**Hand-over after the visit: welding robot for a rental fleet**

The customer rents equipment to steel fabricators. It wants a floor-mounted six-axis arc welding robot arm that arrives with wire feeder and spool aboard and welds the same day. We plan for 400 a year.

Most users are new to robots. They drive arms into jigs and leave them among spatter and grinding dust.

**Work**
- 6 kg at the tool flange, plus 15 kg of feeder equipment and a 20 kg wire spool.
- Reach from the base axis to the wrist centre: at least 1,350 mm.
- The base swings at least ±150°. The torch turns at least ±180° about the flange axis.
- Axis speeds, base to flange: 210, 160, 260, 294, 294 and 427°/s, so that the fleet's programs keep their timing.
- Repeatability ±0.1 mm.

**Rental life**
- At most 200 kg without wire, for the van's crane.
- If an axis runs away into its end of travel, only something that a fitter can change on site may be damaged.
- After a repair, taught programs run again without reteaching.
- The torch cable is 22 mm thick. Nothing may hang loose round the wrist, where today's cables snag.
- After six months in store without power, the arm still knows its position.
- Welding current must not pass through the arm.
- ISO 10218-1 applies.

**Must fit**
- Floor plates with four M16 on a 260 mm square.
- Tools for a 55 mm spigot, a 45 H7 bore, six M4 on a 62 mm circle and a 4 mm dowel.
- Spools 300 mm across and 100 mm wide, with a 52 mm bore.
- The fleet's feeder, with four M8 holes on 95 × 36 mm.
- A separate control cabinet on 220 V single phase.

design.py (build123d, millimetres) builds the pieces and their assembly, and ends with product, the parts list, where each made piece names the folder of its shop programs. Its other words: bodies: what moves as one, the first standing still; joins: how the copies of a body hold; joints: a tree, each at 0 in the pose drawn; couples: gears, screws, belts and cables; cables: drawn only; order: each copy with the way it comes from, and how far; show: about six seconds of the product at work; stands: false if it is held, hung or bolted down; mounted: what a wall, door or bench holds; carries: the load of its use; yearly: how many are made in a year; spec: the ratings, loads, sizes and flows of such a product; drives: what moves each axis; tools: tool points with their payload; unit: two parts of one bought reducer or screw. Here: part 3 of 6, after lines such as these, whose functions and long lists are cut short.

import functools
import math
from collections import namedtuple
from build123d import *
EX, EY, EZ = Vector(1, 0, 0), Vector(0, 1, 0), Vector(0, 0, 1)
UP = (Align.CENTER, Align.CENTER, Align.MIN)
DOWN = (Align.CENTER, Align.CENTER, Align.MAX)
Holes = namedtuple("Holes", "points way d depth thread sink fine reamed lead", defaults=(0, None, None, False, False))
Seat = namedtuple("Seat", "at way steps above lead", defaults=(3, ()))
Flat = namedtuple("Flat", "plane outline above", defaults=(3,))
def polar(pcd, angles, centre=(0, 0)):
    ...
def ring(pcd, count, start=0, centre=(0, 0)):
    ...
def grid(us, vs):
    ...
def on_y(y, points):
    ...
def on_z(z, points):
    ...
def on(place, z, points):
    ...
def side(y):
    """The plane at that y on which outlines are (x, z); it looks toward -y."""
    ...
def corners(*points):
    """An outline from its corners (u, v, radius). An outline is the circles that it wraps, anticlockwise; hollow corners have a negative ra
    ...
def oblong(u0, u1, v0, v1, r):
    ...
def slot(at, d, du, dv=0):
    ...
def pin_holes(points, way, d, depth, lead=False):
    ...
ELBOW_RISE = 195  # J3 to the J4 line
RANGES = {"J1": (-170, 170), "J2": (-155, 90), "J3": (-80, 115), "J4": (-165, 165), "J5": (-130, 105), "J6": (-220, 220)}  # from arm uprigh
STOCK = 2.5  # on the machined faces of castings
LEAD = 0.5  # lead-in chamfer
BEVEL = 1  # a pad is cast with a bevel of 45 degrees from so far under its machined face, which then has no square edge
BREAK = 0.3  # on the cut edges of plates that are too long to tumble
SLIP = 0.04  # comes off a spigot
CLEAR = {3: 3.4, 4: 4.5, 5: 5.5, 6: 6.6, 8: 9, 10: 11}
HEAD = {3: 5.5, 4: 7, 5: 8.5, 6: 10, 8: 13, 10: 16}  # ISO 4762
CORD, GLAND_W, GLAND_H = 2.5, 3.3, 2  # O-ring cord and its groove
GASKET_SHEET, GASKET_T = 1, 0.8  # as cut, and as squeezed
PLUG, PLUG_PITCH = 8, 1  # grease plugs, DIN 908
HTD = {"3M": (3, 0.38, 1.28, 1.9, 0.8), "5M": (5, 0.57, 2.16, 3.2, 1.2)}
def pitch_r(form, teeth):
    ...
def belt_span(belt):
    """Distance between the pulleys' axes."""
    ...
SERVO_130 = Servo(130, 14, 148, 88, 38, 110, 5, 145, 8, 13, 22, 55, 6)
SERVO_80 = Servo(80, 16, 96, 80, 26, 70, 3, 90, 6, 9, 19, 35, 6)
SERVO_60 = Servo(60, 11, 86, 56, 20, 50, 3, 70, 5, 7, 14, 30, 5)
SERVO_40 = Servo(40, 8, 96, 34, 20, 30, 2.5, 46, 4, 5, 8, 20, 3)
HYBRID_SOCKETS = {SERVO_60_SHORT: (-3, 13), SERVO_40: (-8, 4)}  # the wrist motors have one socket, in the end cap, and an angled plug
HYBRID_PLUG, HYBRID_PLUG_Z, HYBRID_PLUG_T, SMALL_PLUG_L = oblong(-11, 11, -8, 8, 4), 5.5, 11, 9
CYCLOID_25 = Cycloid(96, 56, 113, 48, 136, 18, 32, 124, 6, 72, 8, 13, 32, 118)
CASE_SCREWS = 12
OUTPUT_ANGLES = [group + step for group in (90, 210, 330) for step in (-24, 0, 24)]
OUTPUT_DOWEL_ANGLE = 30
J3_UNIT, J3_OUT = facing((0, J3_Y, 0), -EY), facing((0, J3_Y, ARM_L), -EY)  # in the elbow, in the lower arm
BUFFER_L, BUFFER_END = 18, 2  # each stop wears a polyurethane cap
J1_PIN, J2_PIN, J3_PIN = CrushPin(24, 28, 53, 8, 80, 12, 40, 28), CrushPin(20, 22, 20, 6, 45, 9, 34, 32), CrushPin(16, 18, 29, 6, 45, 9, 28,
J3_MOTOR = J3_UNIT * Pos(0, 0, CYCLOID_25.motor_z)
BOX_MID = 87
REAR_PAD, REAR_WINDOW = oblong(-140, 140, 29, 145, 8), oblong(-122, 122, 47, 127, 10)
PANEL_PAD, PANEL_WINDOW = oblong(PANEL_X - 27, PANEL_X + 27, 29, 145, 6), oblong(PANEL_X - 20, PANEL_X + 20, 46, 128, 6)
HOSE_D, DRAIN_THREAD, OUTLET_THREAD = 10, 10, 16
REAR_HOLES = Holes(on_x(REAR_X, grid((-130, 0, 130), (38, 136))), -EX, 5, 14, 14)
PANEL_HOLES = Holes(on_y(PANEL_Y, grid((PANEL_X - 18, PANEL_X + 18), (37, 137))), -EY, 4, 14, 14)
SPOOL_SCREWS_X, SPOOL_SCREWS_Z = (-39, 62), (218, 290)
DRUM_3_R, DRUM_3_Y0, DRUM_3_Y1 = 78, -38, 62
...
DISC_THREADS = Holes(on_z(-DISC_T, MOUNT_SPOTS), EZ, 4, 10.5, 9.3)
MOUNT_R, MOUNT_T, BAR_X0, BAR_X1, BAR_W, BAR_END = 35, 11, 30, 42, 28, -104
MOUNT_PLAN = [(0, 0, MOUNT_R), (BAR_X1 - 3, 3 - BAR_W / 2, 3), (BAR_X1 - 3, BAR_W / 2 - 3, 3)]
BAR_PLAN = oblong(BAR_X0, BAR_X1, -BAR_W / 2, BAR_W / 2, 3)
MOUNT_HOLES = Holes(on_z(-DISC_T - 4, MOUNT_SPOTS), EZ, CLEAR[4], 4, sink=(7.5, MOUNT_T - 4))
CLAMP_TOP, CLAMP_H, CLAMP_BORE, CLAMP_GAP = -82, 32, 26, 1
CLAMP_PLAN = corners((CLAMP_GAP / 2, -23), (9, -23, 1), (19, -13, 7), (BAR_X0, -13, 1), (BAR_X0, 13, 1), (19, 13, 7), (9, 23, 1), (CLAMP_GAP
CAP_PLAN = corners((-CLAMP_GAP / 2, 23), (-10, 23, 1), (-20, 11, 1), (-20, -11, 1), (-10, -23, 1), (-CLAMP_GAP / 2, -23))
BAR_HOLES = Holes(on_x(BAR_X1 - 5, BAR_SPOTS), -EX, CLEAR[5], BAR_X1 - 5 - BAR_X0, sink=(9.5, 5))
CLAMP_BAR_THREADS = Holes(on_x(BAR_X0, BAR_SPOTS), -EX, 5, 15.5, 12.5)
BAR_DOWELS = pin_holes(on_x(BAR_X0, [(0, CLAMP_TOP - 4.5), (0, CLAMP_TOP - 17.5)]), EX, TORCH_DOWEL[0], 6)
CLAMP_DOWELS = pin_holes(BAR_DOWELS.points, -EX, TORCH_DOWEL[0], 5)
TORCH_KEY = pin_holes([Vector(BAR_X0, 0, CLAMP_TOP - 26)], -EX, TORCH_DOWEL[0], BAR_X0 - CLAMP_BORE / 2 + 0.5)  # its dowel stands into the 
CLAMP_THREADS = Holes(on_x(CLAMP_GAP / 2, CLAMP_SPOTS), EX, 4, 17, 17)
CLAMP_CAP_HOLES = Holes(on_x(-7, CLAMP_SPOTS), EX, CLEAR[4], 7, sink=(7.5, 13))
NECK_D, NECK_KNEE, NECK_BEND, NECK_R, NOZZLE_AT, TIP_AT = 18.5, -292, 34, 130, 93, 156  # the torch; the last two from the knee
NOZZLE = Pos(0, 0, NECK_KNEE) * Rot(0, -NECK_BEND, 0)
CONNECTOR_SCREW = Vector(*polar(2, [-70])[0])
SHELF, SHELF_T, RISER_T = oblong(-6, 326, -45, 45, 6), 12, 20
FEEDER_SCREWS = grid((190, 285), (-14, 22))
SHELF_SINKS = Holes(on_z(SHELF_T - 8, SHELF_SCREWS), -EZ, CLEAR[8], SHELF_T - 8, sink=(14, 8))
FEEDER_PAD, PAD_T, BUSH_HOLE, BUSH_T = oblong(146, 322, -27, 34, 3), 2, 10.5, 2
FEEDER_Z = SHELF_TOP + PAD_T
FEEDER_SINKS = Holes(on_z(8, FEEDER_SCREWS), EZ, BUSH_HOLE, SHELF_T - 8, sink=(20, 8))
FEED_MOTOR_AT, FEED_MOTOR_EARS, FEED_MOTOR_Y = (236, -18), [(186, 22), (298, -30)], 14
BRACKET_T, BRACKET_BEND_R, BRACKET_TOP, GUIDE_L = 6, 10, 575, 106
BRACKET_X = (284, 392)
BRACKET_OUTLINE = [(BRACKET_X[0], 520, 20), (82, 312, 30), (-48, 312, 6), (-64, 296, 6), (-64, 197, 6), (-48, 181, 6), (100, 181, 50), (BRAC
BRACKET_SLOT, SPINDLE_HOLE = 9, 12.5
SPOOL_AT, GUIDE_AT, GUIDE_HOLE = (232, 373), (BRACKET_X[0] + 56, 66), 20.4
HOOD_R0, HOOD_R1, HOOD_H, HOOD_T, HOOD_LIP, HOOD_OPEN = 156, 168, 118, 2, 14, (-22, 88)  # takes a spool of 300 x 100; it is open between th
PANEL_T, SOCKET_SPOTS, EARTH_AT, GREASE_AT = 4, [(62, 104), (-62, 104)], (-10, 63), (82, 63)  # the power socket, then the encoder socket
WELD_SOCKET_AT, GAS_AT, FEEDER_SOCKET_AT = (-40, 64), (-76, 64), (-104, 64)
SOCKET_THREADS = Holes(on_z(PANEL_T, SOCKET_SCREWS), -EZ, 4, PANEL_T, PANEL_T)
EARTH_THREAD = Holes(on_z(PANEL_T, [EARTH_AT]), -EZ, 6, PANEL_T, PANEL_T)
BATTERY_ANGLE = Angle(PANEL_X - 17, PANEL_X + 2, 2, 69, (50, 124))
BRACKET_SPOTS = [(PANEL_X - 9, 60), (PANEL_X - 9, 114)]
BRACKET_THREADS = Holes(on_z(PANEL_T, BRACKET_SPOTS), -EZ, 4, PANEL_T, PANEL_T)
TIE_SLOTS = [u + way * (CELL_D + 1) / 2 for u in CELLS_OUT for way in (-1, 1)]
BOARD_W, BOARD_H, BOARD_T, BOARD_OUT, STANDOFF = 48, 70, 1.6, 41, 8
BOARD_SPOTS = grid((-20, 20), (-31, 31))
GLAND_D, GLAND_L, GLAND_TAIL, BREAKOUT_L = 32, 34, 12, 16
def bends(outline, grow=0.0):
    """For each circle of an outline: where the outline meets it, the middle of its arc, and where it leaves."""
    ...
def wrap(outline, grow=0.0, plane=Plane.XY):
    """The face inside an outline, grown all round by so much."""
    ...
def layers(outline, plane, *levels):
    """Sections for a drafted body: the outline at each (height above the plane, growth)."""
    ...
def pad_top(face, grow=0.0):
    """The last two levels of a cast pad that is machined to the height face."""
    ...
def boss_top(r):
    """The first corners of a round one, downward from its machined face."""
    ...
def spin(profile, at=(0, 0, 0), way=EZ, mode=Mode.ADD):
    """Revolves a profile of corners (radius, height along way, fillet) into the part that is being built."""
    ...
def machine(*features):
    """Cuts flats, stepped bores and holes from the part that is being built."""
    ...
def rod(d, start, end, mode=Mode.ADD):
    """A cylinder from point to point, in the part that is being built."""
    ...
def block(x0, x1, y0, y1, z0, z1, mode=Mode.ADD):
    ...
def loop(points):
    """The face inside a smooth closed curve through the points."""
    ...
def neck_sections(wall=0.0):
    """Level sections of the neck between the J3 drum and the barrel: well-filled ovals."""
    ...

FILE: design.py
@functools.cache
def elbow_shell():
    axis, y0, y1 = (0, *J4_AXIS), DRUM_3_Y0 - STOCK, DRUM_3_Y1
    with BuildPart() as shell:
        loft(neck_sections())
        spin([(0, y0), (DRUM_3_R - 0.7, y0, 5), (DRUM_3_R, 0), (DRUM_3_R - 1.1, y1, 2), (0, y1)], way=EY)
        loft(layers(corners((-60, 0, 5), (62, 0, 5), (66, 81, 18), (-60, 81, 5)), side(0), (-44, -0.8), (0, 0), *pad_top(-DRUM_3_Y0, -0.7)), ruled=True)  # carries the shelf
        loft(layers(SHELF_PAD, Plane.XY, (60, -1), (SHELF_PAD_Z + STOCK, -2)), ruled=True)
        spin([(0, BARREL_X0 - STOCK), (BARREL_R - 2.5, BARREL_X0 - STOCK), (BARREL_R, BARREL_X0 + 5, 6), (BARREL_R, CASE_X0 + 1), (0, CASE_X0 + 1)], axis, EX)
        loft(layers(CASE_OUTLINE, Plane.YZ, (CASE_X0, -3), (CASE_X0 + 3, 0), (CASE_X1 + STOCK, 0)), ruled=True)
        extrude(wrap(oblong(-35, 32, -31, 31, 5), plane=Plane(J4_MOTOR).offset(-1)), STOCK + 1, dir=-EX)
        extrude(wrap(CASE_RIB, plane=Plane.XY.offset(CASE_RIB_Z[0])), CASE_RIB_Z[1] - CASE_RIB_Z[0], dir=EZ)
        loft(layers(CAP_RIDGE, side(0), (34, 3), (49, 0), (52, -2.5)), ruled=True)
        for end, way in zip(RANGES["J3"], (-1, 1)):
            out, along = (Vector(*polar(2, [end + way * J3_OVERRUN - 90 + turn])[0]) for turn in (0, 90 * way))
            lug = corners(*((*tuple(out * r + along * (J3_PIN.cap / 2 + behind))[:2], *radius) for r, behind, *radius in J3_LUG))
            loft(layers(lug, side(0), (0, 1), (-J3_LUG_Y, 0)), ruled=True)
        for x in TOP_PADS_X:
            loft(layers([(x, -30, 13), (x, 30, 13)], Plane.XY, (TOP_PAD_Z - 38, 3), *pad_top(TOP_PAD_Z, 0.3)), ruled=True)
        block(*TOP_PADS_X, -5, 5, TOP_PAD_Z - 25, TOP_PAD_Z - 6)
        spin([*boss_top(CAP_D / 2 + BEVEL), (CAP_D / 2 + 1.2, 3.5), (CAP_D / 2 + 5, 9), (CAP_D / 2 + 5, 14), (0, 14)], CAP_AT, EY)
        spin([(0, -STOCK), (BAY_R, -STOCK), (BAY_R + 1.2, 60), (0, 60)], BAY_AT, -EY)
    return shell.part


@functools.cache
def elbow_room():
    """The J4 chamber with the belt case, the harness bay and the hollow of the neck."""
    front, bore = J4_BEARING[1] / 2 - 3 - STOCK, J4_BODY_D / 2 - STOCK
    with BuildPart() as neck:
        loft(neck_sections(7))
        rod(2 * DRUM_3_R - 6, -EY * 60, EY * 60, Mode.SUBTRACT)
        block(J4_SEAT_X - 32, 0, -90, 90, ELBOW_RISE - BARREL_R + 2, 300, Mode.SUBTRACT)
        rod(CAP_D + 2, CAP_AT, CAP_AT + EY * 13, Mode.SUBTRACT)
        block(-300, BARREL_X0 + 32, -90, 90, 0, 300, Mode.SUBTRACT)
    with BuildPart() as room:
        spin([(0, BARREL_X0 - 8), (front, BARREL_X0 - 8), (front, BARREL_X0 + 22), (CHAMBER_R, BARREL_X0 + 22, 8), (CHAMBER_R, J4_SEAT_X - 26, 6), (bore, J4_SEAT_X - 26), (bore, J4_SEAT_X + STOCK), (J4_FLANGE_D / 2 - 1, J4_SEAT_X + STOCK), (J4_FLANGE_D / 2 - 1, CASE_X1 + 8), (0, CASE_X1 + 8)], (0, *J4_AXIS), EX)
        extrude(wrap([(-30, ELBOW_RISE, 58), (J4_MOTOR_Y, ELBOW_RISE, 45)], plane=Plane.YZ.offset(CASE_X0 + CASE_WALL + STOCK)), CASE_X1 - CASE_X0 - 3, dir=EX)
        add(neck.part)
        rod(PORT_D, CAP_AT - EY * 8, CAP_AT + EY * 25)
        rod(2 * BAY_R - 24, BAY_AT + EY * 8, BAY_AT - EY * 62)
    return room.part


@functools.cache
def elbow_grease_room():
    """The cored hole of the J3 reducer."""
    u = CYCLOID_25
    skirt, pilot, floor = u.flange_d / 2 + 2 - STOCK, SERVO_80.pilot / 2 - STOCK, u.motor_z - J3_WALL
    with BuildPart() as room:
        spin([(0, 10), (skirt, 10), (skirt, u.seat_z - STOCK), (u.body_d / 2 - STOCK, u.seat_z - STOCK), (u.body_d / 2 - STOCK, floor, 3), (pilot, floor), (pilot, u.motor_z + 8), (0, u.motor_z + 8)], J3_UNIT.position, -EY)
    return room.part


def make_elbow_housing():
    shell, room, grease_room = elbow_shell(), elbow_room(), elbow_grease_room()
    with BuildPart() as elbow:
        add(shell)
        add([room, grease_room], mode=Mode.SUBTRACT)
        machine(J3_SEAT, J3_FLAT, J4_SEAT, J4_FRONT, J4_MOTOR_FLAT, NUT_FLAT, CAP_SEAT, BAY_SEAT, SHELF_FLAT, TOP_FLAT)
        machine(CASE_RIM, J3_PILOT, *J4_SLOTS, J3_THREADS, J3_MOTOR_THREADS, J3_FILL, J4_THREADS, BELT_COVER_HOLES, ADJUSTER_HOLE, CAP_HOLES, BAY_HOLES, SHELF_HOLES, TOP_HOLES, LEAD_HOLES)
        machine(ELBOW_MASTER, BARREL_MASTER)
        spin(J3_RING_GROOVE, J3_MOTOR.position, EY, Mode.SUBTRACT)
    return elbow.part

@functools.cache
def forearm_shell():
    rim = RIM_Y + STOCK
    with BuildPart() as root:
        loft([Plane.YZ.offset(x) * Pos(0, (low + high) / 2) * loop([(u * half, v * (high - low) / 2, 0) for u, v in ring(2, 16)]) for x, half, low, high in ROOT])
        loft(layers(SCOOP, side(0), (-90, 2), (0, 0), (90, 2)), ruled=True, mode=Mode.SUBTRACT)
    with BuildPart() as shell:
        loft(layers(BEAM, side(0), (-rim, 0), (0, 1.5), (rim, 0)), ruled=True)
        add(root.part)
        loft(layers(BEAM_LUG, side(0), (-20, 1), (-70, 0)), ruled=True)
        for way in (-1, 1):
            spin([(0, 30), (BEAM_BOSS[2] + 1, 30), (BEAM_BOSS[2], RIM_Y - 1, 2), (0, RIM_Y - 1)], (BEAM_BOSS[0], 0, BEAM_BOSS[1]), EY * way)
    return shell.part


@functools.cache
def forearm_room():
    """The gap between the beams, the cable tunnel, the motor room and both belt trays."""
    with BuildPart() as trays:
        for way, floor, plate, motor, servo, below, tip_d in ((1, FAR_FLOOR, J5_PLATE, J5_MOTOR_AT, SERVO_60, 3, J5_FLANGE_D - 2), (-1, -NEAR_FLOOR, J6_PLATE, J6_MOTOR_AT, SERVO_40, 1, 76)):
            with BuildPart(mode=Mode.PRIVATE) as tray:
                loft(layers(BEAM, side(0), (-way * (floor - 2), -TRAY_WALL - 0.7), (-way * (RIM_Y + 8), -TRAY_WALL)), ruled=True)
                for u, v in COVER_SCREWS:
                    rod(11, (u, way * (floor - 3), v), (u, way * (RIM_Y + STOCK), v), Mode.SUBTRACT)
                extrude(wrap(moved(plate, motor), plane=side(way * (floor - 3))), 3 + STOCK, dir=EY * way, mode=Mode.SUBTRACT)
                rod(tip_d, (TIP[0], way * (floor - 3), 0), (TIP[0], way * (floor + STOCK), 0), Mode.SUBTRACT)
                half = servo.frame / 2
                extrude(wrap(moved(oblong(-half - 5, half + 5, -half - below, half + 1.5, 6), motor), plane=side(way * (floor - 14))), 20, dir=EY * way)  # the motor goes in here
            add(tray.part)
    trough, trough_floor = oblong(TROUGH_END, ROOT_X - 26, -TROUGH_W / 2, TROUGH_W / 2, 2), Plane.XY.offset(LEAD_Z - LEAD_SLOT_H / 2 - 0.5)
    with BuildPart() as tunnel:
        extrude(wrap(TUNNEL, plane=Plane.YZ.offset(ROOT_X - ROOT_WALL - STOCK)), 190, dir=-EX)
        keel = oblong(TROUGH_END - TROUGH_WALL, ROOT_X, -TROUGH_W / 2 - TROUGH_WALL, TROUGH_W / 2 + TROUGH_WALL, 6)
        extrude(wrap(keel, plane=trough_floor.offset(-TROUGH_WALL)), 14, mode=Mode.SUBTRACT)
    with BuildPart() as room:
        extrude(wrap(oblong(-720, FORK_X, NEAR_Y, FAR_Y, 30), plane=Plane.XY.offset(-80)), 210)
        add(tunnel.part)
        rod(CABLE_BORE - 2 * STOCK, (ROOT_X + 8, 0, 0), (ROOT_X - 30, 0, 0))
        extrude(wrap(MOTOR_ROOM, plane=side(NEAR_Y + 2)), FAR_Y - NEAR_Y - 5, dir=EY)
        extrude(wrap(trough, plane=trough_floor), LEAD_SLOT_H)
        add(trays.part)
        for y, window in PLUG_WINDOWS:
            extrude(wrap(window, plane=side(y)), 17, dir=EY)
        rod(J5_BODY_D - 2 * STOCK, (TIP[0], 40, 0), (TIP[0], 70, 0))
        rod(STEADY_BEARING[1] - 2 * STOCK, (TIP[0], -50, 0), (TIP[0], -76, 0))
    return room.part


def make_forearm():
    shell, room = forearm_shell(), forearm_room()
    with BuildPart() as forearm:
        add(shell)
        add(room, mode=Mode.SUBTRACT)
        machine(ROOT_SEAT, NEAR_RIM, FAR_RIM, J5_PLATE_FLAT, J6_PLATE_FLAT, STEADY_SEAT)
        machine(J5_SEAT, ROOT_BACK, ROOT_SCREWS, ROOT_LEADS, NEAR_COVER_HOLES, FAR_COVER_HOLES, J5_THREADS, J5_PLATE_HOLES, J6_PLATE_HOLES)
        machine(ROOT_DOWEL, ROOT_MASTER, TRAY_MASTER, *STUD_HOLES)
    return forearm.part


@functools.cache
def cover_casting(stock=0.0):
    """The near cover; its rim lies on z = 0."""
    with BuildPart() as hollow:
        loft(layers(BEAM, Plane.XY, (-4, 0.3 - TRAY_WALL), (1.5, -TRAY_WALL), (COVER_H - 3.5, -TRAY_WALL - 10)), ruled=True)
        for p in COVER_SCREWS:
            spin([(0, -5), (6.3, -5), (7, COVER_H), (0, COVER_H)], (*p, 0), mode=Mode.SUBTRACT)
    with BuildPart() as cover:
        loft(layers(BEAM, Plane.XY, (-stock, 0.02 * stock), (3, -0.06), (COVER_H, -COVER_CHAMFER)), ruled=True)
        add(hollow.part, mode=Mode.SUBTRACT)
    return cover.part


@functools.cache
def make_near_cover():
    casting = cover_casting()
    with BuildPart() as cover:
        add(casting)
        machine(COVER_HOLES)
    return cover.part


def make_far_cover():
    near = make_near_cover()
    with BuildPart() as cover:
        add(near)
        mirror(about=Plane.XY, mode=Mode.REPLACE)
    return cover.part


def make_cover_gasket():
    with BuildPart() as gasket:
        with BuildSketch():
            add(wrap(BEAM))
            add(wrap(BEAM, -TRAY_WALL), mode=Mode.SUBTRACT)
            with Locations(*COVER_SCREWS):
                Circle(5.2)
                Circle(CLEAR[4] / 2, mode=Mode.SUBTRACT)
        extrude(amount=GASKET_SHEET)
    return gasket.part


@functools.cache
def wrist_shell():
    near, far = WRIST_NEAR - STOCK, WRIST_FAR + STOCK
    with BuildPart() as shell:
        loft(layers(WRIST_OUTLINE, Plane.XY, (WRIST_FOOT - STOCK, 0), (WRIST_PARTING, 0.5), (WRIST_TOP - 8, 0.2), (WRIST_TOP, -7)), ruled=True)
        for p in LUGS:
            spin([(0, WRIST_FOOT - STOCK), (LUG_R, WRIST_FOOT - STOCK), (LUG_R + 0.5, -66, 4), (0, -62)], (*p, 0))
        spin([(0, FAR_RING_Y), (FAR_RING_R, FAR_RING_Y, 4), (FAR_RING_R + 0.4, far), (0, far)], way=EY)
        extrude(wrap(corners((-44, -12), (-47, -40, 30), (-52, -52), (-38, -90), (38, -90), (52, -52), (47, -40, 30), (44, -12)), plane=side(FAR_RING_Y + 2)), far - FAR_RING_Y - 2, dir=EY)
        block(-60, 60, WRIST_FAR, far + 1, WRIST_FOOT - STOCK - 1, HUMP_TOP + 2, Mode.SUBTRACT)
        extrude(wrap([*HUMP, (-26, WRIST_FAR - 2, 2), (26, WRIST_FAR - 2, 2)], plane=Plane.XY.offset(HUMP_TOP)), HUMP_TOP - WRIST_FOOT + STOCK, dir=-EZ)
        spin([(0, FAR_RING_Y - 1), (RECESS_R + 0.6, FAR_RING_Y - 1), (RECESS_R, RECESS_Y, 1.5), (0, RECESS_Y)], way=EY, mode=Mode.SUBTRACT)
        spin([(0, near), (NEAR_RING_R, near), (NEAR_RING_R, -46, 8), (36, NEAR_RING_Y, 4), (0, NEAR_RING_Y)], way=EY)
        extrude(wrap(corners((-30, -20), (-36, -52), (-34, -90), (34, -90), (36, -52), (30, -20)), plane=side(near)), NEAR_RING_Y - near - 1, dir=EY)
        spin([(0, 0), (NOSE_R, 0, NOSE_R - 1), (NOSE_R, NOSE_L), (0, NOSE_L)], NOSE_AT, EX)
        rod(ECCENTRIC_D + 8, (0, PINION_Y, WRIST_TOP - 6), (0, PINION_Y, NEAR_RING_R))  # round the pinion's sleeve
        block(-60, 60, near - 1, 0, PINION_MOUTH + STOCK, NEAR_RING_R + 1, Mode.SUBTRACT)
        spin([(0, PINION_Y), (12, PINION_Y), (12, TAIL_Y + 9.5, 2), (0, TAIL_Y + 9.5)], way=EY)  # round the tail bearing
    return shell.part


@functools.cache
def wrist_room():
    """The cored hole for the J6 gear and bearing."""
    gear, top = J6_BEARING[1] / 2 - 3 - STOCK, TOP_SEAL[0] / 2 + 1 - STOCK
    with BuildPart() as room:
        spin([(0, WRIST_FOOT - 8), (gear, WRIST_FOOT - 8), (gear, TOP_SEAL_Z - STOCK, 2), (top, TOP_SEAL_Z - STOCK), (top, WRIST_TOP + 2), (0, WRIST_TOP + 2)])
    return room.part


def make_wrist_housing():
    shell, room = wrist_shell(), wrist_room()
    with BuildPart() as wrist:
        add(shell)
        add(room, mode=Mode.SUBTRACT)
        machine(J6_SEAT, WRIST_NEAR_FLAT, WRIST_FAR_FLAT, PINION_FLAT)
        machine(PINION_SEAT, J5_OUT_SEAT, J5_OUT_SCREWS, DRIVER_HOLES, SEAT_THREADS, RING_THREADS, WRIST_FILL)
        machine(MITRE_SEAT, J5_DOWELS, J5_SPARE_HOLES, ECCENTRIC_LOCK, MITRE_FILL, WRIST_MASTER, FRONT_HOLE)
    return wrist.part


def turned_piece(profile, *features):
    with BuildPart() as piece:
        spin(profile)
        if features:
            machine(*features)
    return piece.part


def plate(outline, thickness, holes=(), *features):
    """A flat piece from its outline; holes are (diameter, centres) or outlines."""
    with BuildPart() as piece:
        with BuildSketch():
            add(wrap(outline)) if isinstance(outline, list) else Circle(outline / 2)
            for hole in holes:
                if isinstance(hole, list):
                    add(wrap(hole), mode=Mode.SUBTRACT)
                else:
                    with Locations(*hole[1]):
                        Circle(hole[0] / 2, mode=Mode.SUBTRACT)
        extrude(amount=thickness)
        if features:
            machine(*features)
    return piece.part


def toothed(form, teeth):
    """The section of a timing pulley; a groove lies on +x."""
    _, above, depth, width, _ = HTD[form]
    tip = pitch_r(form, teeth) - above
    with BuildSketch() as section:
        Circle(tip)
        with PolarLocations(tip - depth + width, teeth):
            SlotOverall(2 * width, width, mode=Mode.SUBTRACT)
    return section.sketch


def involute(teeth, shift):
    """The section of a spur gear of 20 degrees; a tooth lies on +x."""
    pitch = MODULE * teeth / 2
    base, tip, root = pitch * math.cos(math.radians(20)), pitch + MODULE * (1 + shift), pitch - MODULE * (1.25 - shift)
    unrolled = lambda r: math.tan(a := math.acos(min(base / r, 1))) - a
    half = lambda r: (MODULE * (math.pi / 2 + 2 * shift * math.tan(math.radians(20))) - BACKLASH) / (2 * pitch) + unrolled(pitch) - unrolled(r)
    at = lambda r, a: Vector(r * math.cos(a), r * math.sin(a))
    start, step, edges = max(root, base), math.tau / teeth, []
    radii = [start + (tip - start) * share for share in (0, 0.45, 1)]
    for a in (k * step for k in range(teeth)):
        rise, fall = [at(r, a - half(r)) for r in radii], [at(r, a + half(r)) for r in radii[::-1]]
        feet = at(root, a + half(root)), at(root, a + step - half(root))
        edges += [Edge.make_three_point_arc(*rise), Edge.make_line(rise[2], fall[0]), Edge.make_three_point_arc(*fall), Edge.make_line(*feet)]
        if root < base:
            edges += [Edge.make_line(fall[2], feet[0]), Edge.make_line(feet[1], at(base, a + step - half(base)))]
    return Face(Wire(edges))


def make_j4_shaft():
    return turned_piece(J4_SHAFT_PROFILE, J4_SHAFT_HOLES, J4_SHAFT_THREADS, J4_SHAFT_LEADS, J4_SHAFT_DOWEL, J4_OUT_DOWEL)


def make_guard_tube():
    return turned_piece(GUARD_PROFILE)


def make_j4_hollow_pulley():
    with BuildPart() as pulley:
        extrude(toothed(BELT_4[0], BELT_4[2]), J4_PULLEY_W)
        machine(Seat(Vector(0, 0, 0), EZ, [(J4_IN_PILOT, J4_PULLEY_W)], 0.1, (0,)), J4_PULLEY_HOLES)
    return pulley.part


def make_nut_plate():
    return plate(NUT_PLATE, NUT_PLATE_T, [(SERVO_60.pilot + 2, [(0, 0)])], NUT_PLATE_THREADS, NUT_PLATE_PULL)


def make_belt_cover():
    return plate(CASE_OUTLINE, BELT_COVER_T, [(GUARD_D + 2, [J4_AXIS]), (CLEAR[4], BELT_COVER_SCREWS)])


def make_belt_gasket():
    """Its bore wipes the guard tube."""
    return plate(CASE_OUTLINE, GASKET_SHEET, [(2 * GUARD_PROFILE[7][0], [J4_AXIS]), (CLEAR[4], BELT_COVER_SCREWS)])


def make_bay_cover():
    return plate(2 * BAY_R, BAY_COVER_T, [(CLEAR[4], ring(2 * BAY_R - 11, 6, 30)), (GLAND_D + 0.4, [BAY_GLAND_AT])])


def make_bay_gasket():
    return plate(2 * BAY_R, GASKET_SHEET, [(CLEAR[4], ring(2 * BAY_R - 11, 6, 30)), (2 * BAY_R - 24, [(0, 0)])])


def make_cap_gasket():
    return plate(CAP_D, GASKET_SHEET, [(CLEAR[3], ring(CAP_PCD, 6, 28)), (PORT_D, [(0, 0)])])


def crush_pin_hole(pin):
    """For the screw that keeps a crush pin in its socket, whose face is z = 0."""
    grip = pin.screw_l - pin.thread
    return Holes([EZ * (grip - pin.socket)], -EZ, CLEAR[pin.screw], grip, sink=(HEAD[pin.screw] + 1, pin.socket + pin.free - grip))


def crush_pin_profile(pin):
    r = (pin.d - SLIP / 2) / 2
    return [(0, -pin.socket), (r - LEAD, -pin.socket), (r, LEAD - pin.socket), (r, pin.free - LEAD), (r - LEAD, pin.free), (0, pin.free)]


def make_j1_crush_pin():
    return turned_piece(crush_pin_profile(J1_PIN), crush_pin_hole(J1_PIN))


@functools.cache
def make_j2_crush_pin():
    return turned_piece(crush_pin_profile(J2_PIN), crush_pin_hole(J2_PIN))


def make_j3_crush_pin():
    return turned_piece(crush_pin_profile(J3_PIN), crush_pin_hole(J3_PIN))


def make_elbow_cap():
    return turned_piece(CAP_PROFILE, CAP_CLEARANCE)


def motor_threads(servo):
    return Holes(on_z(MOTOR_PLATE_T, ring(servo.pcd, 4, 45)), -EZ, servo.screw, MOTOR_PLATE_T, MOTOR_PLATE_T)


def motor_plate(outline, servo, screws):
    return plate(outline, MOTOR_PLATE_T, [(servo.pilot + 0.3, [(0, 0)]), *(slot(p, CLEAR[4], TAKE_UP) for p in screws)], motor_threads(servo))


def make_j5_motor_plate():
    return motor_plate(J5_PLATE, SERVO_60, J5_PLATE_SCREWS)


def make_j6_motor_plate():
    return motor_plate(J6_PLATE, SERVO_40, J6_PLATE_SCREWS)


def make_bearing_seat():
    return turned_piece(SEAT_PROFILE, SEAT_HOLES)


def make_mitre_shim():
    return plate(STEADY_BEARING[0] - 2, SEAT_SHIM_T, [(MITRE_PILOT + 0.3, [(0, 0)]), (CLEAR[4], SEAT_SCREW_SPOTS)])


def make_mitre_shaft():
    return turned_piece(MITRE_SHAFT_PROFILE, MITRE_SHAFT_THREAD, KEY_SEAT, MITRE_PIN_HOLE)


def make_j6_pinion():
    with BuildPart() as pinion:
        extrude(Plane.XY.offset(PINION_FOOT) * involute(PINION_TEETH, SHIFT), PINION_TOP - PINION_FOOT, dir=EZ)
        spin([PINION_PROFILE[3], (9.5, PINION_TOP - 3), (9.5, PINION_TOP)], mode=Mode.SUBTRACT)  # the teeth bear on the inner ring only
        spin([(0, PINION_TOP), *PINION_PROFILE[4:]])
        machine(PINION_PIN_HOLE)
    return pinion.part


def make_pinion_spacer():
    return turned_piece(SPACER_PROFILE)


def make_eccentric_sleeve():
    return turned_piece(ECCENTRIC_PROFILE, ECCENTRIC_TOP, ECCENTRIC_BOTTOM, ECCENTRIC_NOTCH)


def make_j6_gear():
    hub, shoulder = WHEEL_PROFILE[2]
    with BuildPart() as gear:
        extrude(Plane.XY.offset(WHEEL_H - WHEEL_W) * involute(WHEEL_TEETH, -SHIFT), WHEEL_W, dir=EZ)
        spin([(0, 0), (hub, 0), (hub, shoulder, WHEEL_ROOT_R), (hub + 1, shoulder), (hub + 1, shoulder + 1), (0, shoulder + 1)])
        machine(Seat(Vector(0, 0, 0), EZ, [(WHEEL_BORE, WHEEL_H)], 0.1, (0,)), WHEEL_HOLES)
    return gear.part


def make_tool_flange():
    return turned_piece(FLANGE_PROFILE, FLANGE_THREADS, FLANGE_WHEEL_THREADS, FLANGE_DOWEL)


def make_flange_liner():
    return turned_piece(LINER_PROFILE)


def make_output_ring():
    with BuildPart() as cap:
        extrude(wrap(RING_PLAN), RING_T, dir=-EZ)
        spin(RING_GROOVE, mode=Mode.SUBTRACT)
        Cylinder((J6_BEARING[1] - SLIP) / 2, J6_BEARING_Z - RING_TOP, align=UP)
        machine(RING_SEAT, RING_HOLES, RING_MASTER)
    return cap.part


def make_insulating_disc():
    return turned_piece(DISC_PROFILE, DISC_HOLES, DISC_THREADS, *DISC_DOWELS)

def make_torch_bracket():
    with BuildPart() as bracket:
        extrude(wrap(MOUNT_PLAN, plane=Plane.XY.offset(-DISC_T)), MOUNT_T, dir=-EZ)
        extrude(wrap(BAR_PLAN, plane=Plane.XY.offset(-DISC_T)), -DISC_T - BAR_END, dir=-EZ)
        spin([(0, 0), ((TORCH_BORE - SLIP) / 2, 0), ((TORCH_BORE - SLIP) / 2, MOUNT_PILOT), (0, MOUNT_PILOT)], (0, 0, -DISC_T))
        machine(Seat(Vector(0, 0, MOUNT_PILOT - DISC_T), -EZ, [(MOUNT_BORE, MOUNT_T + MOUNT_PILOT)]), MOUNT_HOLES, BAR_HOLES, MOUNT_DOWEL, BAR_DOWELS)
    return bracket.part


def clamp_half(plan, *holes):
    with BuildPart() as half:
        extrude(wrap(plan, plane=Plane.XY.offset(CLAMP_TOP)), CLAMP_H, dir=-EZ)
        machine(Seat(Vector(0, 0, CLAMP_TOP), -EZ, [(CLAMP_BORE, CLAMP_H)]), *holes)
    return half.part


def make_torch_clamp():
    return clamp_half(CLAMP_PLAN, CLAMP_BAR_THREADS, CLAMP_THREADS, CLAMP_DOWELS, TORCH_KEY)


def make_clamp_cap():
    return clamp_half(CAP_PLAN, CLAMP_CAP_HOLES)


def make_feeder_shelf():
    with BuildPart() as shelf:
        extrude(wrap(SHELF), SHELF_T)
        machine(SHELF_SINKS, FEEDER_SINKS)
        chamfer(shelf.edges().group_by(Axis.Z)[0] + shelf.edges().group_by(Axis.Z)[-1], BREAK)
    return shelf.part


def make_feeder_pad():
    return plate(FEEDER_PAD, PAD_T, [(BUSH_HOLE, FEEDER_SCREWS)])


def make_shelf_riser():
    return plate(SHELF_PAD, RISER_T, [(CLEAR[8], SHELF_SCREWS)])


def bracket_holes():
    low, high = SPOOL_SCREWS_Z
    return [(CLEAR[8], grid(SPOOL_SCREWS_X, [high])), (SPINDLE_HOLE, [SPOOL_AT]), *(slot((x, low), CLEAR[8], 0, BRACKET_SLOT) for x in SPOOL_SCREWS_X)]


def make_spool_bracket():
    """Built as cut: x and y are the turret's x and z, and the guide plate is bent toward +z."""
    (x0, x1), bend = BRACKET_X, BRACKET_BEND_R + BRACKET_T
    web = plate(corners((x1, BRACKET_TOP - bend), (x0, BRACKET_TOP - bend), *BRACKET_OUTLINE), BRACKET_T, bracket_holes())
    with BuildPart() as bracket:
        add(web)
        with BuildSketch(Plane.YZ.offset(x0)):
            with Locations((BRACKET_TOP - bend, bend)):
                Circle(bend)
                Circle(BRACKET_BEND_R, mode=Mode.SUBTRACT)
                Rectangle(bend, bend, align=(Align.MIN, Align.MAX), mode=Mode.INTERSECT)
        extrude(amount=x1 - x0)
        with BuildSketch(side(BRACKET_TOP)):
            add(wrap(corners((x0, bend), (x1, bend), (x1, GUIDE_L, 20), (x0, GUIDE_L, 20))))
            with Locations(GUIDE_AT):
                Circle(GUIDE_HOLE / 2, mode=Mode.SUBTRACT)
        extrude(amount=BRACKET_T)
        across = bracket.edges().filter_by(lambda e: abs(e.length - BRACKET_T) < 1e-3)
        cut_faces = [f for f in bracket.faces() if any(e in across for e in f.edges())]
        chamfer([e for f in cut_faces for e in f.edges() if e not in across], BREAK)
    return bracket.part


def hood_profile(wall, height):
    """Half the section of the spool cover's outside, or of what lies a wall inside it."""
    r = lambda z: HOOD_R0 + (HOOD_R1 - HOOD_R0) * z / HOOD_H - wall
    return [(0, wall), (r(wall), wall, 8 - wall), (r(height), height), (0, height)]


def make_spool_cover():
    with BuildPart() as cover:
        spin(hood_profile(0, HOOD_H))
        spin(hood_profile(HOOD_T, HOOD_H + 1), mode=Mode.SUBTRACT)
        opening = polar(500, (HOOD_OPEN[0], sum(HOOD_OPEN) / 2, HOOD_OPEN[1]))
        extrude(wrap(corners((0, 0), *opening), plane=Plane.XY.offset(HOOD_LIP)), HOOD_H, mode=Mode.SUBTRACT)
        Hole(SPINDLE_HOLE / 2)
    return cover.part


def make_connector_plate():
    cutouts = [moved(oblong(-43, 43, -17.5, 17.5, 2), centre) for centre in SOCKET_SPOTS]
    fittings = [(OUTLET_THREAD + 0.4, [GREASE_AT]), (20.4, [WELD_SOCKET_AT]), (14.4, [GAS_AT]), (16.2, [FEEDER_SOCKET_AT])]
    return plate(REAR_PAD, PANEL_T, [*cutouts, *fittings, (CLEAR[5], [(p.Y, p.Z) for p in REAR_HOLES.points])], SOCKET_THREADS, EARTH_THREAD)


def make_connector_gasket():
    return plate(REAR_PAD, GASKET_SHEET, [REAR_WINDOW, (CLEAR[5], [(p.Y, p.Z) for p in REAR_HOLES.points])])


def make_battery_panel():
    return plate(PANEL_PAD, PANEL_T, [(CLEAR[4], [(p.X, p.Z) for p in PANEL_HOLES.points])], BRACKET_THREADS)


def make_panel_gasket():
    return plate(PANEL_PAD, GASKET_SHEET, [PANEL_WINDOW, (CLEAR[4], [(p.X, p.Z) for p in PANEL_HOLES.points])])


def battery_leg_holes():
    """In (distance from the panel, height)."""
    return [(CLEAR[3], moved(BOARD_SPOTS, (BOARD_OUT, BOX_MID))), *(slot(p, 2.4, 0, 1.8) for p in grid(TIE_SLOTS, [BOX_MID]))]


def angle_piece(angle, foot_holes, leg_holes):
    """Holes are (diameter, centres) or outlines; those of the leg in (distance from the foot, y)."""
    foot, x, t, length, (low, high) = angle
    leg = Plane((x + t, 0, 0), x_dir=EZ, z_dir=-EX)
    with BuildPart() as bracket:
        extrude(wrap(corners((foot, 0), (x + t, 0, 2 * t), (x + t, length), (x, length), (x, t, t), (foot, t)), plane=side(low)), high - low, dir=EY)
        machine(Holes(on_z(t, foot_holes[1]), -EZ, foot_holes[0], t))
        machine(*(Flat(leg, hole, t) if isinstance(hole, list) else Holes(on(Location(leg), 0, hole[1]), -EX, hole[0], t) for hole in leg_holes))
    return bracket.part


def make_battery_bracket():
    return angle_piece(BATTERY_ANGLE, (CLEAR[4], BRACKET_SPOTS), battery_leg_holes())


def make_battery_board():
    return plate(oblong(-BOARD_W / 2, BOARD_W / 2, -BOARD_H / 2, BOARD_H / 2, 2), BOARD_T, [(3.2, BOARD_SPOTS)])


# ---- Bought parts, drawn to their outside sizes


@functools.cache
def make_screw(d, length):
    """ISO 4762."""
    with BuildPart() as screw:
        spin([(0, -length), (0.39 * d, -length), (d / 2, 0.11 * d - length), (d / 2, 0), (HEAD[d] / 2, 0), (HEAD[d] / 2, 0.9 * d), (0.45 * HEAD[d], d), (0, d)])
        with BuildSketch(Plane.XY.offset(d)):
            RegularPolygon({3: 2.5, 4: 3, 5: 4, 6: 5, 8: 6, 10: 8}[d] / 2, 6, major_radius=False)
        extrude(amount=-0.55 * d, mode=Mode.SUBTRACT)
    return screw.part


@functools.cache
def make_set_screw(d, length):
    """ISO 4026."""
    with BuildPart() as screw:
        spin([(0, -length), (0.39 * d, -length), (d / 2, 0.12 * d - length), (d / 2, 0), (0, 0)])
        with BuildSketch():
            RegularPolygon(d / 4, 6, major_radius=False)
        extrude(amount=-0.39 * length, mode=Mode.SUBTRACT)
    return screw.part


def make_cone_screw(d, length):
    """ISO 4027."""
    with BuildPart() as screw:
        spin([(0, -length), (LOCK_FLAT / 2, -length), (d / 2, (d - LOCK_FLAT) / 2 - length), (d / 2, 0), (0, 0)])
        with BuildSketch():
            RegularPolygon(d / 4, 6, major_radius=False)
        extrude(amount=-0.6 * d, mode=Mode.SUBTRACT)
    return screw.part


@functools.cache
def make_nut(d, flats, height):
    with BuildPart() as nut:
        with BuildSketch():
            RegularPolygon(flats / 2, 6, major_radius=False)
            Circle(d / 2, mode=Mode.SUBTRACT)
        extrude(amount=height)
    return nut.part


def make_lock_nut():
    """ISO 7040 M12."""
    hexagon = make_nut(12, 18, 10.8)
    with BuildPart() as nut:
        add(hexagon)
        spin([(6, 10.8), (8.4, 10.8), (7.2, 14.4), (6, 14.4)])
    return nut.part


@functools.cache
def make_insulating_bush():
    return turned_piece([(4.2, -BUSH_T), (9.5, -BUSH_T), (9.5, 0), (5.1, 0), (5.1, 5.5), (4.2, 5.5)])


@functools.cache
def make_washer(bore, outside, thickness):
    return turned_piece([(bore / 2, 0), (outside / 2, 0), (outside / 2, thickness), (bore / 2, thickness)])


@functools.cache
def make_dowel(d, length):
    return turned_piece([(0, 0), (0.4 * d, 0), (d / 2, 0.1 * d), (d / 2, length - 0.1 * d), (0.4 * d, length), (0, length)])


@functools.cache
def make_diamond_pin(d, length):
    """A dowel beside a pilot. Its round half is pressed in; the other bears on two lands, on x, and so sets the turn but gives toward the pilot."""
    shank, head = (d + PRESS) / 2, (d - SLIP / 2) / 2
    with BuildPart() as pin:
        spin([(0, 0), (0.4 * d, 0), (shank, 0.1 * d), (shank, length / 2), (head, length / 2), (head, length - 0.1 * d), (0.4 * d, length), (0, length)])
        with BuildSketch(Plane.XY.offset(length / 2)):
            Circle(d)
            Polygon((0.65 * d, 0), (0, 0.4 * d), (-0.65 * d, 0), (0, -0.4 * d), mode=Mode.SUBTRACT)
        extrude(amount=length, mode=Mode.SUBTRACT)
    return pin.part


@functools.cache
def make_grease_plug():
    """DIN 908, with its sealing ring."""
    with BuildPart() as plug:
        spin([(0, -8), (PLUG / 2, -8), (PLUG / 2, 0), (6, 0), (6, 3, 0.5), (0, 3)])
        with BuildSketch(Plane.XY.offset(3)):
            RegularPolygon(2, 6, major_radius=False)
        extrude(amount=-5, mode=Mode.SUBTRACT)
    return plug.part


@functools.cache
def make_o_ring(bore, cord=CORD):
    with BuildPart() as o_ring:
        Torus((bore + cord) / 2, cord / 2)
    return o_ring.part


def make_lip_seal(size):
    """The lip's side is +z."""
    r, h, w = size[0] / 2, (size[1] - size[0]) / 2, size[2]
    shape = [(0.93, 0), (1, 0.1), (1, 0.9), (0.93, 1), (0.72, 1), (0.72, 0.28), (0.4, 0.28), (0.4, 0.95), (0.25, 0.95), (0, 0.72), (0.2, 0.28), (0.22, 0)]
    return turned_piece([(r + a * h, b * w) for a, b in shape])


def make_sealing_cap():
    """Rubber on a steel cup; its outer face is z = 0."""
    r = ECCENTRIC_D / 2
    return turned_piece([(0, 0), (r, 0), (r, 0.7 - SEALING_CAP_H), (r - 0.4, -SEALING_CAP_H), (r - 1.5, -SEALING_CAP_H), (r - 1.5, -1.5), (0, -1.5)])


@functools.cache
def make_bearing_ring(size, outer, ridge=True):
    """One ring of a bearing; the rollers or balls of a large one are drawn as a ridge on its inner ring."""
    bore, rim, w = size[0] / 2, size[1] / 2, size[2]
    mid, gap = ((bore + rim) / 2, 0.25) if ridge else (bore + 0.345 * (rim - bore), 0.025 * (rim - bore))
    track, h = mid + (gap if outer else -gap), 0.22 * min(w, rim - bore) * ridge
    vee = [(track, w / 2 + h), (mid + h + gap * outer, w / 2), (track, w / 2 - h)] * ridge
    seat, edge = (rim, -0.3) if outer else (bore, 0.3 * ridge)
    return turned_piece([(track, 0), *([(seat + edge, 0), (seat, 0.3), (seat, w - 0.3), (seat + edge, w)] if edge else [(seat, 0), (seat, w)]), (track, w), *vee])


def make_key():
    with BuildPart() as key:
        extrude(wrap(KEY_SEAT.outline, plane=KEY_SEAT.plane), KEY_W)
    return key.part


@functools.cache
def make_stop_buffer(pin):
    """It is stretched over a crush pin, whose end is z = 0."""
    grip, mouth = pin.d / 2 - 0.3, BUFFER_END - BUFFER_L
    return turned_piece([(grip, mouth), (pin.cap / 2, mouth), (pin.cap / 2, BUFFER_END, 4), (0, BUFFER_END), (0, 0), (grip, 0)])


def servo_section(servo):
    """The body of a motor, relieved at the corners for its screws."""
    half = servo.frame / 2
    with BuildSketch() as section:
        Rectangle(servo.frame, servo.frame)
        if servo is SERVO_130:
            chamfer(section.vertices(), servo.corner)
            with PolarLocations(servo.pcd / 2, 4, 45):
                Circle(HEAD[servo.screw] / 2 + 0.5, mode=Mode.SUBTRACT)
        else:
            with GridLocations(2 * half + 4, 2 * half + 4, 2, 2):
                RectangleRounded(2 * servo.corner + 4, 2 * servo.corner + 4, servo.corner / 2, mode=Mode.SUBTRACT)
    return section.sketch


def servo_inside(servo):
    """Radii of journal, rotor and brake, and the heights at which rotor and brake begin and end."""
    return servo.shaft / 2 + 1.5, 0.23 * servo.frame, 0.34 * servo.frame, [f * servo.length for f in (0.16, 0.62, 0.72, 0.96)]


def servo_outlets(servo):
    """Where the power lead and the encoder lead leave, along +x."""
    reach = (47, 54) if servo is SERVO_130 else (8 + SMALL_PLUG_L, servo.frame / 2 - servo.cap_d / 2 + 8 + SMALL_PLUG_L)
    return Vector(servo.frame / 2 + reach[0], 0, 0.66 * servo.length), Vector(servo.cap_d / 2 + reach[1], 0, servo.length + servo.cap_l / 2)


@functools.cache
def make_motor_case(servo):
    journal, rotor, brake, (z0, z1, z2, z3) = servo_inside(servo)
    half, power = servo.frame / 2, servo_outlets(servo)[0]
    with BuildPart() as case:
        with BuildSketch():
            Rectangle(servo.frame, servo.frame)
            chamfer(vertices(), servo.corner if servo is SERVO_130 else servo.frame / 24)
            with PolarLocations(servo.pcd / 2, 4, 45):
                Circle(CLEAR[servo.screw] / 2, mode=Mode.SUBTRACT)
        extrude(amount=servo.flange)
        extrude(Plane.XY.offset(servo.flange) * servo_section(servo), servo.length - servo.flange)
        Cylinder((servo.pilot - SLIP) / 2, servo.pilot_l, align=DOWN)
        if servo is SERVO_130:
            rod(30, (half - 1, 0, power.Z), power - EX * 40)
            rod(23, (half, 0, power.Z), power - EX * 28)
        elif servo not in HYBRID_SOCKETS:
            block(half - 1, power.X - SMALL_PLUG_L, -0.2 * servo.frame, 0.2 * servo.frame, 0.45 * servo.length, 0.92 * servo.length)
        inside = [(journal + 0.1, -9), (journal + 0.1, z0 - 1), (rotor + 0.5, z0 - 1), (rotor + 0.5, z1 + 1), (journal + 0.1, z1 + 1), (journal + 0.1, z2), (brake, z2), (brake, z3), (journal + 0.1, z3), (journal + 0.1, servo.length + 1)]
        spin([(0, -9), *inside, (0, servo.length + 1)], mode=Mode.SUBTRACT)
    return case.part


def shaft_end(servo):
    """Gives the part that is being built a motor's key, or its flat."""
    r, end = servo.shaft / 2, -servo.shaft_l
    if servo is SERVO_40:
        block(r - 0.5, r + 1, -r, r, end, -servo.pilot_l - 0.3, Mode.SUBTRACT)
    else:
        block(r - 2, r + 0.4 * servo.key, -servo.key / 2, servo.key / 2, end + 1, end + 0.72 * servo.shaft_l)


@functools.cache
def make_motor_rotor(servo):
    journal, rotor, _, (z0, z1, _, _) = servo_inside(servo)
    r, end, tail = (servo.shaft - 0.02) / 2, -servo.shaft_l, servo.length + servo.cap_l / 2
    with BuildPart() as shaft:
        spin([(0, end), (r - 0.5, end), (r, end + 0.5), (r, -servo.pilot_l), (journal, -servo.pilot_l), (journal, z0), (rotor, z0), (rotor, z1), (journal, z1), (journal, tail), (0, tail)])
        shaft_end(servo)
        if servo.frame > 60:
            rod(6, (0, 0, end), (0, 0, end + 18), Mode.SUBTRACT)
    return shaft.part


@functools.cache
def make_motor_brake(servo):
    journal, _, brake, (_, _, z2, z3) = servo_inside(servo)
    return turned_piece([(journal + 0.5, z2), (brake, z2), (brake, z3), (journal + 0.5, z3)])


@functools.cache
def make_motor_encoder(servo):
    journal, top, outlet = servo_inside(servo)[0], servo.length + servo.cap_l, servo_outlets(servo)[1]
    with BuildPart() as encoder:
        if servo is SERVO_80:
            extrude(Plane.XY.offset(servo.length) * servo_section(servo), servo.cap_l)
        else:
            spin([(0, servo.length), (servo.cap_d / 2, servo.length), (servo.cap_d / 2, top, servo.cap_d / 9 if servo is SERVO_130 else 2), (0, top)])
        if servo is SERVO_130:
            rod(30, (30, 0, outlet.Z), outlet - EX * 40)
            rod(23, (30, 0, outlet.Z), outlet - EX * 28)
        elif servo in HYBRID_SOCKETS:
            rod(12, (*HYBRID_SOCKETS[servo], top - 1), (*HYBRID_SOCKETS[servo], top + HYBRID_PLUG_Z + 4))
        else:
            extrude(wrap(oblong(8, outlet.X - SMALL_PLUG_L, -0.19 * servo.frame, 0.19 * servo.frame, 4), plane=Plane.XY.offset(servo.length + 1)), servo.cap_l - 3)
        rod(2 * journal + 1, (0, 0, servo.length), (0, 0, outlet.Z + 1), Mode.SUBTRACT)
    return encoder.part


@functools.cache
def make_motor_plug():
    """M23, keyed; the cable leaves at z = 0."""
    return turned_piece([(0, 0), (11, 0), (15, -4), (15, -22), (16, -22), (16, -40), (11.5, -40), (11.5, -28), (0, -28)])


@functools.cache
def make_small_plug():
    """Keyed and latching; the lead leaves at z = 0."""
    with BuildPart() as plug:
        extrude(wrap(oblong(-4.5, 4.5, -6, 6, 2)), -SMALL_PLUG_L)
    return plug.part


def hybrid_plug_at(servo):
    return Pos(*HYBRID_SOCKETS[servo], servo.length + servo.cap_l + HYBRID_PLUG_Z)


@functools.cache
def make_hybrid_plug():
    """Twelve poles, keyed and latching; the lead leaves along x."""
    with BuildPart() as plug:
        extrude(wrap(HYBRID_PLUG), HYBRID_PLUG_T)
        rod(12, (0, 0, 0), (0, 0, 4), Mode.SUBTRACT)
    return plug.part


@functools.cache
def make_cycloid_case(u):
    bore, body, groove = u.out_d / 2 + 0.2, (u.body_d - SLIP) / 2, u.seat_z + 4
    races = [p for z in (u.body_top - 8, 16) for p in ((bore, z + 4), (bore + 3.2, z), (bore, z - 4))]
    outside = [(body, 6), (body, u.flange_z), (u.flange_d / 2, u.flange_z), (u.flange_d / 2, u.seat_z), (body, u.seat_z), (body, groove), (body - GLAND_H, groove), (body - GLAND_H, groove + GLAND_W), (body, groove + GLAND_W), (body, u.body_top - 1), (body - 1, u.body_top)]
    return turned_piece([(bore, 6), *outside, (bore, u.body_top), *races], Holes(on_z(u.flange_z, ring(u.pcd, CASE_SCREWS, 15)), EZ, CLEAR[u.screw], u.seat_z - u.flange_z))


def output_threads(u):
    return Holes(on_z(0, polar(u.out_pcd, OUTPUT_ANGLES)), EZ, u.out_screw, 17, 17)


@functools.cache
def make_cycloid_output(u):
    r = (u.out_d - SLIP) / 2
    dowel = pin_holes(on_z(0, polar(u.out_pcd, [OUTPUT_DOWEL_ANGLE])), EZ, u.out_screw - 2, u.out_screw)
    races = [p for z in (16, u.body_top - 8) for p in ((r, z - 3.7), (r + 3, z), (r, z + 3.7))]
    return turned_piece([(12, 0), (r - 0.5, 0), (r, 0.5), *races, (r, u.length - 3), (r - 3, u.length), (u.bore / 2, u.length), (u.bore / 2, 22), (12, 22)], output_threads(u), dowel)


@functools.cache
def make_input_gear(u, servo):
    """In the motor's frame; its teeth aren't drawn."""
    hub, end, top, tip = u.bore / 2 - 1.5, -servo.shaft_l, -servo.pilot_l - 3, 5 - u.motor_z
    with BuildPart() as gear:
        spin([(5.5, tip), (11, tip), (11, end - 8), (hub, end - 8), (hub, top), (servo.shaft / 2, top), (servo.shaft / 2, end), (3.3, end), (3.3, end - 8), (5.5, end - 8)])
        block(0, servo.shaft / 2 + 0.4 * servo.key + 0.3, -servo.key / 2 - 0.01, servo.key / 2 + 0.01, end, top, Mode.SUBTRACT)
    return gear.part


def wave_housing(body_d, flange_d, pcd, screw, count, start, out_d, out_h, seat_z, flange_t, length, shaft_d):
    """The housing of a strain wave unit; the output face is z = 0."""
    body, out = (body_d - SLIP) / 2, out_d / 2 + 0.2
    profile = [(out, 4), (body - 0.5, 4), (body, 4.5), (body, seat_z), (flange_d / 2, seat_z), (flange_d / 2, seat_z + flange_t), (body - 6, seat_z + flange_t), (body - 6, length), (shaft_d / 2 + 0.2, length), (shaft_d / 2 + 0.2, out_h + 0.3), (out, out_h + 0.3), (out, out_h - 1), (out + 2.2, out_h - 3), (out, out_h - 5)]
    return turned_piece(profile, Holes(on_z(seat_z, ring(pcd, count, start)), EZ, CLEAR[screw], flange_t))


def wave_output(out_d, out_h, bore, *holes):
    r = (out_d - SLIP) / 2
    return turned_piece([(bore / 2, 0), (r - 0.5, 0), (r, 0.5), (r, out_h - 4.8), (r + 2, out_h - 3), (r, out_h - 1.2), (r, out_h), (bore / 2, out_h)], *holes)


J4_OUT_THREADS = Holes(on_z(0, ring(J4_OUT_PCD, 8)), EZ, 5, 12, 12)
J4_IN_THREADS = Holes(on_z(J4_IN_Z, ring(J4_IN_PCD, 6)), -EZ, 3, 6, 6)
J5_OUT_THREADS = Holes(on_z(0, J5_OUT_SPOTS), EZ, 4, 8, 8)


def make_j4_reducer_housing():
    return wave_housing(J4_BODY_D, J4_FLANGE_D, J4_PCD, 5, CASE_SCREWS, 15, J4_OUT_D, 18, J4_SEAT_X - J4_OUT_X, 8, 55, J4_IN_D)


def make_j4_reducer_output():
    return wave_output(J4_OUT_D, 18, J4_OUT_PILOT, J4_OUT_THREADS, J4_OUT_DOWEL._replace(way=EZ, depth=8))


def make_j4_reducer_input():
    spigot = (J4_IN_PILOT - SLIP) / 2
    return turned_piece([(J4_BORE / 2, 6), (32, 6), (32, 19), (J4_IN_D / 2, 19), (J4_IN_D / 2, J4_IN_Z), (spigot, J4_IN_Z), (spigot, J4_IN_Z + 3), (J4_BORE / 2, J4_IN_Z + 3)], J4_IN_THREADS)


def make_j5_reducer_housing():
    return wave_housing(J5_BODY_D, J5_FLANGE_D, J5_PCD, 4, 8, 22.5, J5_OUT_D, 10, FAR_FLOOR - J5_OUT_Y, 6, 23, 17)


def make_j5_reducer_output():
    return wave_output(J5_OUT_D, 10, 12, J5_OUT_THREADS, Holes(on_z(0, [(u, -v) for u, v in J5_DOWEL_SPOTS]), EZ, 4, 5))


def make_j5_reducer_input():
    """With a motor's shaft end."""
    r, end = (SERVO_60.shaft - 0.02) / 2, -SERVO_60.shaft_l
    with BuildPart() as shaft:
        spin([(0, end), (r - 0.5, end), (r, end + 0.5), (r, -10), (8.5, -10), (8.5, 2.4), (0, 2.4)])
        block(r - 2, r + 2, -2.5, 2.5, end + 1, -11)
    return shaft.part


def pulley_hub(servo):
    """Diameter and length of a motor pulley's hub, and the radius at which its set screw bears."""
    return (18, 5, servo.shaft / 2 - 0.5) if servo is SERVO_40 else (27, 6, (servo.shaft - 0.02) / 2 + 0.4 * servo.key)


def set_screw_hole(servo):
    d, length, seat = pulley_hub(servo)
    return Holes([Vector(d / 2, 0, PULLEY_FACE / 2 + PULLEY_FLANGE + length / 2)], -EX, 3, d / 2 - seat + 0.5, d / 2 - seat + 0.5)


@functools.cache
def make_motor_pulley(belt, servo):
    """Flanged, with a set screw; the belt's middle is z = 0 and the hub looks toward +z."""
    (d, length, seat), face, flange = pulley_hub(servo), PULLEY_FACE / 2, pitch_r(*belt[:2]) + PULLEY_RIM
    with BuildPart() as pulley:
        extrude(toothed(*belt[:2]), face, both=True)
        with Locations((0, 0, -face - PULLEY_FLANGE), (0, 0, face)):
            Cylinder(flange, PULLEY_FLANGE, align=UP)
        rod(d, (0, 0, face), (0, 0, face + PULLEY_FLANGE + length))
        Hole(servo.shaft / 2)
        if servo is not SERVO_40:
            block(0, seat + 0.3, -servo.key / 2 - 0.01, servo.key / 2 + 0.01, -20, 20, Mode.SUBTRACT)
        machine(set_screw_hole(servo))
    return pulley.part


def make_j6_pulley():
    """Flanged, since the span is long and J4 stands the shafts upright; in the bearing seat's frame."""
    mid = WRIST_NEAR - BELT_6_Y
    with BuildPart() as pulley:
        extrude(Plane.XY.offset(mid) * toothed(BELT_6[0], BELT_6[2]), PULLEY_FACE / 2, both=True)
        with Locations((0, 0, mid - PULLEY_FACE / 2 - PULLEY_FLANGE), (0, 0, mid + PULLEY_FACE / 2)):
            Cylinder(pitch_r(BELT_6[0], BELT_6[2]) + PULLEY_RIM, PULLEY_FLANGE, align=UP)
        rod(20, (0, 0, HUB_Z), (0, 0, mid))
        rod(17, (0, 0, SHAFT_END + 0.5), (0, 0, mid + PULLEY_FACE), Mode.SUBTRACT)
        Hole(MITRE_BEARING[0] / 2)
        block(0, 7.8, -KEY_W / 2 - 0.01, KEY_W / 2 + 0.01, 0, 40, Mode.SUBTRACT)
    return pulley.part


def make_belt(belt):
    """The large pulley is at the origin and the motor's on +x; a tooth lies at the large pulley's far end."""
    form, small, large, teeth = belt
    pitch, land, depth, width, back = HTD[form]
    pulleys = [(0, 0, pitch_r(form, large)), (belt_span(belt), 0, pitch_r(form, small))]
    (a, b, c), (d, e, f) = bends(pulleys)
    upper = Wire([Edge.make_three_point_arc(b, polar(2 * pulleys[0][2], [140])[0], a), Edge.make_line(a, f), Edge.make_three_point_arc(f, polar(2 * pulleys[1][2], [40], pulleys[1])[0], e)])
    tooth = [(-0.45 * width, land), (-0.25 * width, land + 0.85 * depth), (0.25 * width, land + 0.85 * depth), (0.45 * width, land)]
    spots = [(s / (pitch * teeth / 2), h) for k in range(teeth // 2 + 1) for u, h in tooth if 0 < (s := k * pitch + u) < pitch * teeth / 2]
    half = [upper.position_at(s) + upper.tangent_at(s).cross(EZ) * h for s, h in spots]
    with BuildPart() as band:
        extrude(Face(wrap(pulleys, back).outer_wire(), [Wire.make_polygon(half + [Vector(p.X, -p.Y) for p in half[::-1]])]), BELT_W / 2, both=True)
    return band.part


@functools.cache
def make_mitre_gear():
    """The apex is the origin; a tooth lies on +x."""
    # The teeth are spiral; drawn straight
    m, cone, step = MITRE_MODULE, MITRE_TEETH / 2 * math.sqrt(2), math.tau / MITRE_TEETH
    flank = [(-1.25, 0.87), (-0.6, 0.9), (0, 0.78), (0.5, 0.59), (1, 0.34)]  # height above the pitch cone and half thickness at the heel, in modules
    section = []
    for k in range(MITRE_TEETH):
        for h, half in [(h, -t) for h, t in flank] + flank[::-1]:
            r, z = (cone + h) / math.sqrt(2), (cone - h) / math.sqrt(2)
            section.append(Vector(r * math.cos(k * step + half / r), r * math.sin(k * step + half / r), -z) / z)
    with BuildPart() as gear:
        loft([Face(Wire.make_polygon([p * z * m for p in section])) for z in (5.5, 12)], ruled=True)
        spin([(0, -MITRE_FRONT), (6.4 * m, -MITRE_FRONT), *((r * m, z * m) for r, z in ((7.9, -6.5), (11, -9), (8.6, -11.4), (0, -11.4)))], mode=Mode.INTERSECT)
        rod(MITRE_HUB, (0, 0, -MITRE_BACK), (0, 0, -11 * m))
        Hole(MITRE_BORE / 2)
        rod(PIN_D, (-MITRE_HUB, 0, -PIN_BACK), (MITRE_HUB, 0, -PIN_BACK), Mode.SUBTRACT)
    return gear.part


def make_torch_body():
    with BuildPart() as body:
        top, foot = CLAMP_TOP + 4, CLAMP_TOP - CLAMP_H - 2
        spin([(4, top), (17, top), (17, CLAMP_TOP), (CLAMP_BORE / 2, CLAMP_TOP), (CLAMP_BORE / 2, foot), (20.5, foot, 2), (20.5, -166, 20), (18.5, -186, 4), (15.5, -189), (18, -192), (18, -195), (14, -198), (14, -207), (4, -207)])
        extrude(wrap(oblong(-34, -10, -9, 9, 2), plane=Plane.XY.offset(-168)), 37)  # wire inch switch
        key = TORCH_KEY.points[0].Z
        machine(Holes([Vector(CLAMP_BORE / 2, 0, key)], -EX, TORCH_KEY.d, 4), Holes([Vector(0, -20.5, -150)], EY, 4, 3))
    return body.part


def make_torch_connector():
    return turned_piece([(4, CLAMP_TOP + 4), (16, CLAMP_TOP + 4), (16, -61, 1), (4, -61)], Holes([CONNECTOR_SCREW * 16 - EZ * 69], -CONNECTOR_SCREW, 9, 3))


def make_neck_nut():
    """A square collar with a slit ear."""
    with BuildPart() as nut:
        extrude(wrap(corners((-15, -14, 7), (22, -14, 2), (22, 14, 2), (-15, 14, 7)), plane=Plane.XY.offset(-233)), 26)
        rod(NECK_D, (0, 0, -233), (0, 0, -207), Mode.SUBTRACT)
        block(11, 23, -15, 15, -222, -218, Mode.SUBTRACT)
        machine(Holes([Vector(4, -14, -220)], EY, 4, 2))
    return nut.part


def make_torch_neck():
    with BuildPart() as neck:
        with BuildLine():
            FilletPolyline((0, 0, -207), (0, 0, NECK_KNEE), (NOZZLE * Pos(0, 0, -NOZZLE_AT)).position, radius=NECK_R)
        with BuildSketch(Plane.XY.offset(-207)):
            Circle(NECK_D / 2)
            Circle(4, mode=Mode.SUBTRACT)
        sweep()
    return neck.part


def make_gas_nozzle():
    top, end = -NOZZLE_AT, 4 - TIP_AT
    return turned_piece([(5, top), (9, top), (9, top - 22), (9.8, top - 22), (9.8, top - 38), (9, top - 38), (7.5, end), (6.3, end), (7, top - 12), (5, top - 12)])


def make_contact_tip():
    """With its holder, whose ports let the shielding gas into the nozzle."""
    top = -NOZZLE_AT
    ports = [Holes([Vector(u, v, top - 18)], Vector(-u, -v).normalized(), 2.5, 3) for u, v in ring(10, 4)]
    return turned_piece([(3, top), (5, top), (5, top - 28), (3, top - 30), (3, 3 - TIP_AT), (1.5, -TIP_AT), (0.6, -TIP_AT), (0.6, top - 24), (3, top - 21)], *ports)


FEEDER_THREADS = Holes(on_z(FEEDER_Z, FEEDER_SCREWS), EZ, 8, 13, 13)
FEED_MOTOR_THREADS = Holes(on_y(FEED_MOTOR_Y, FEED_MOTOR_EARS), -EY, 5, 10, 10)
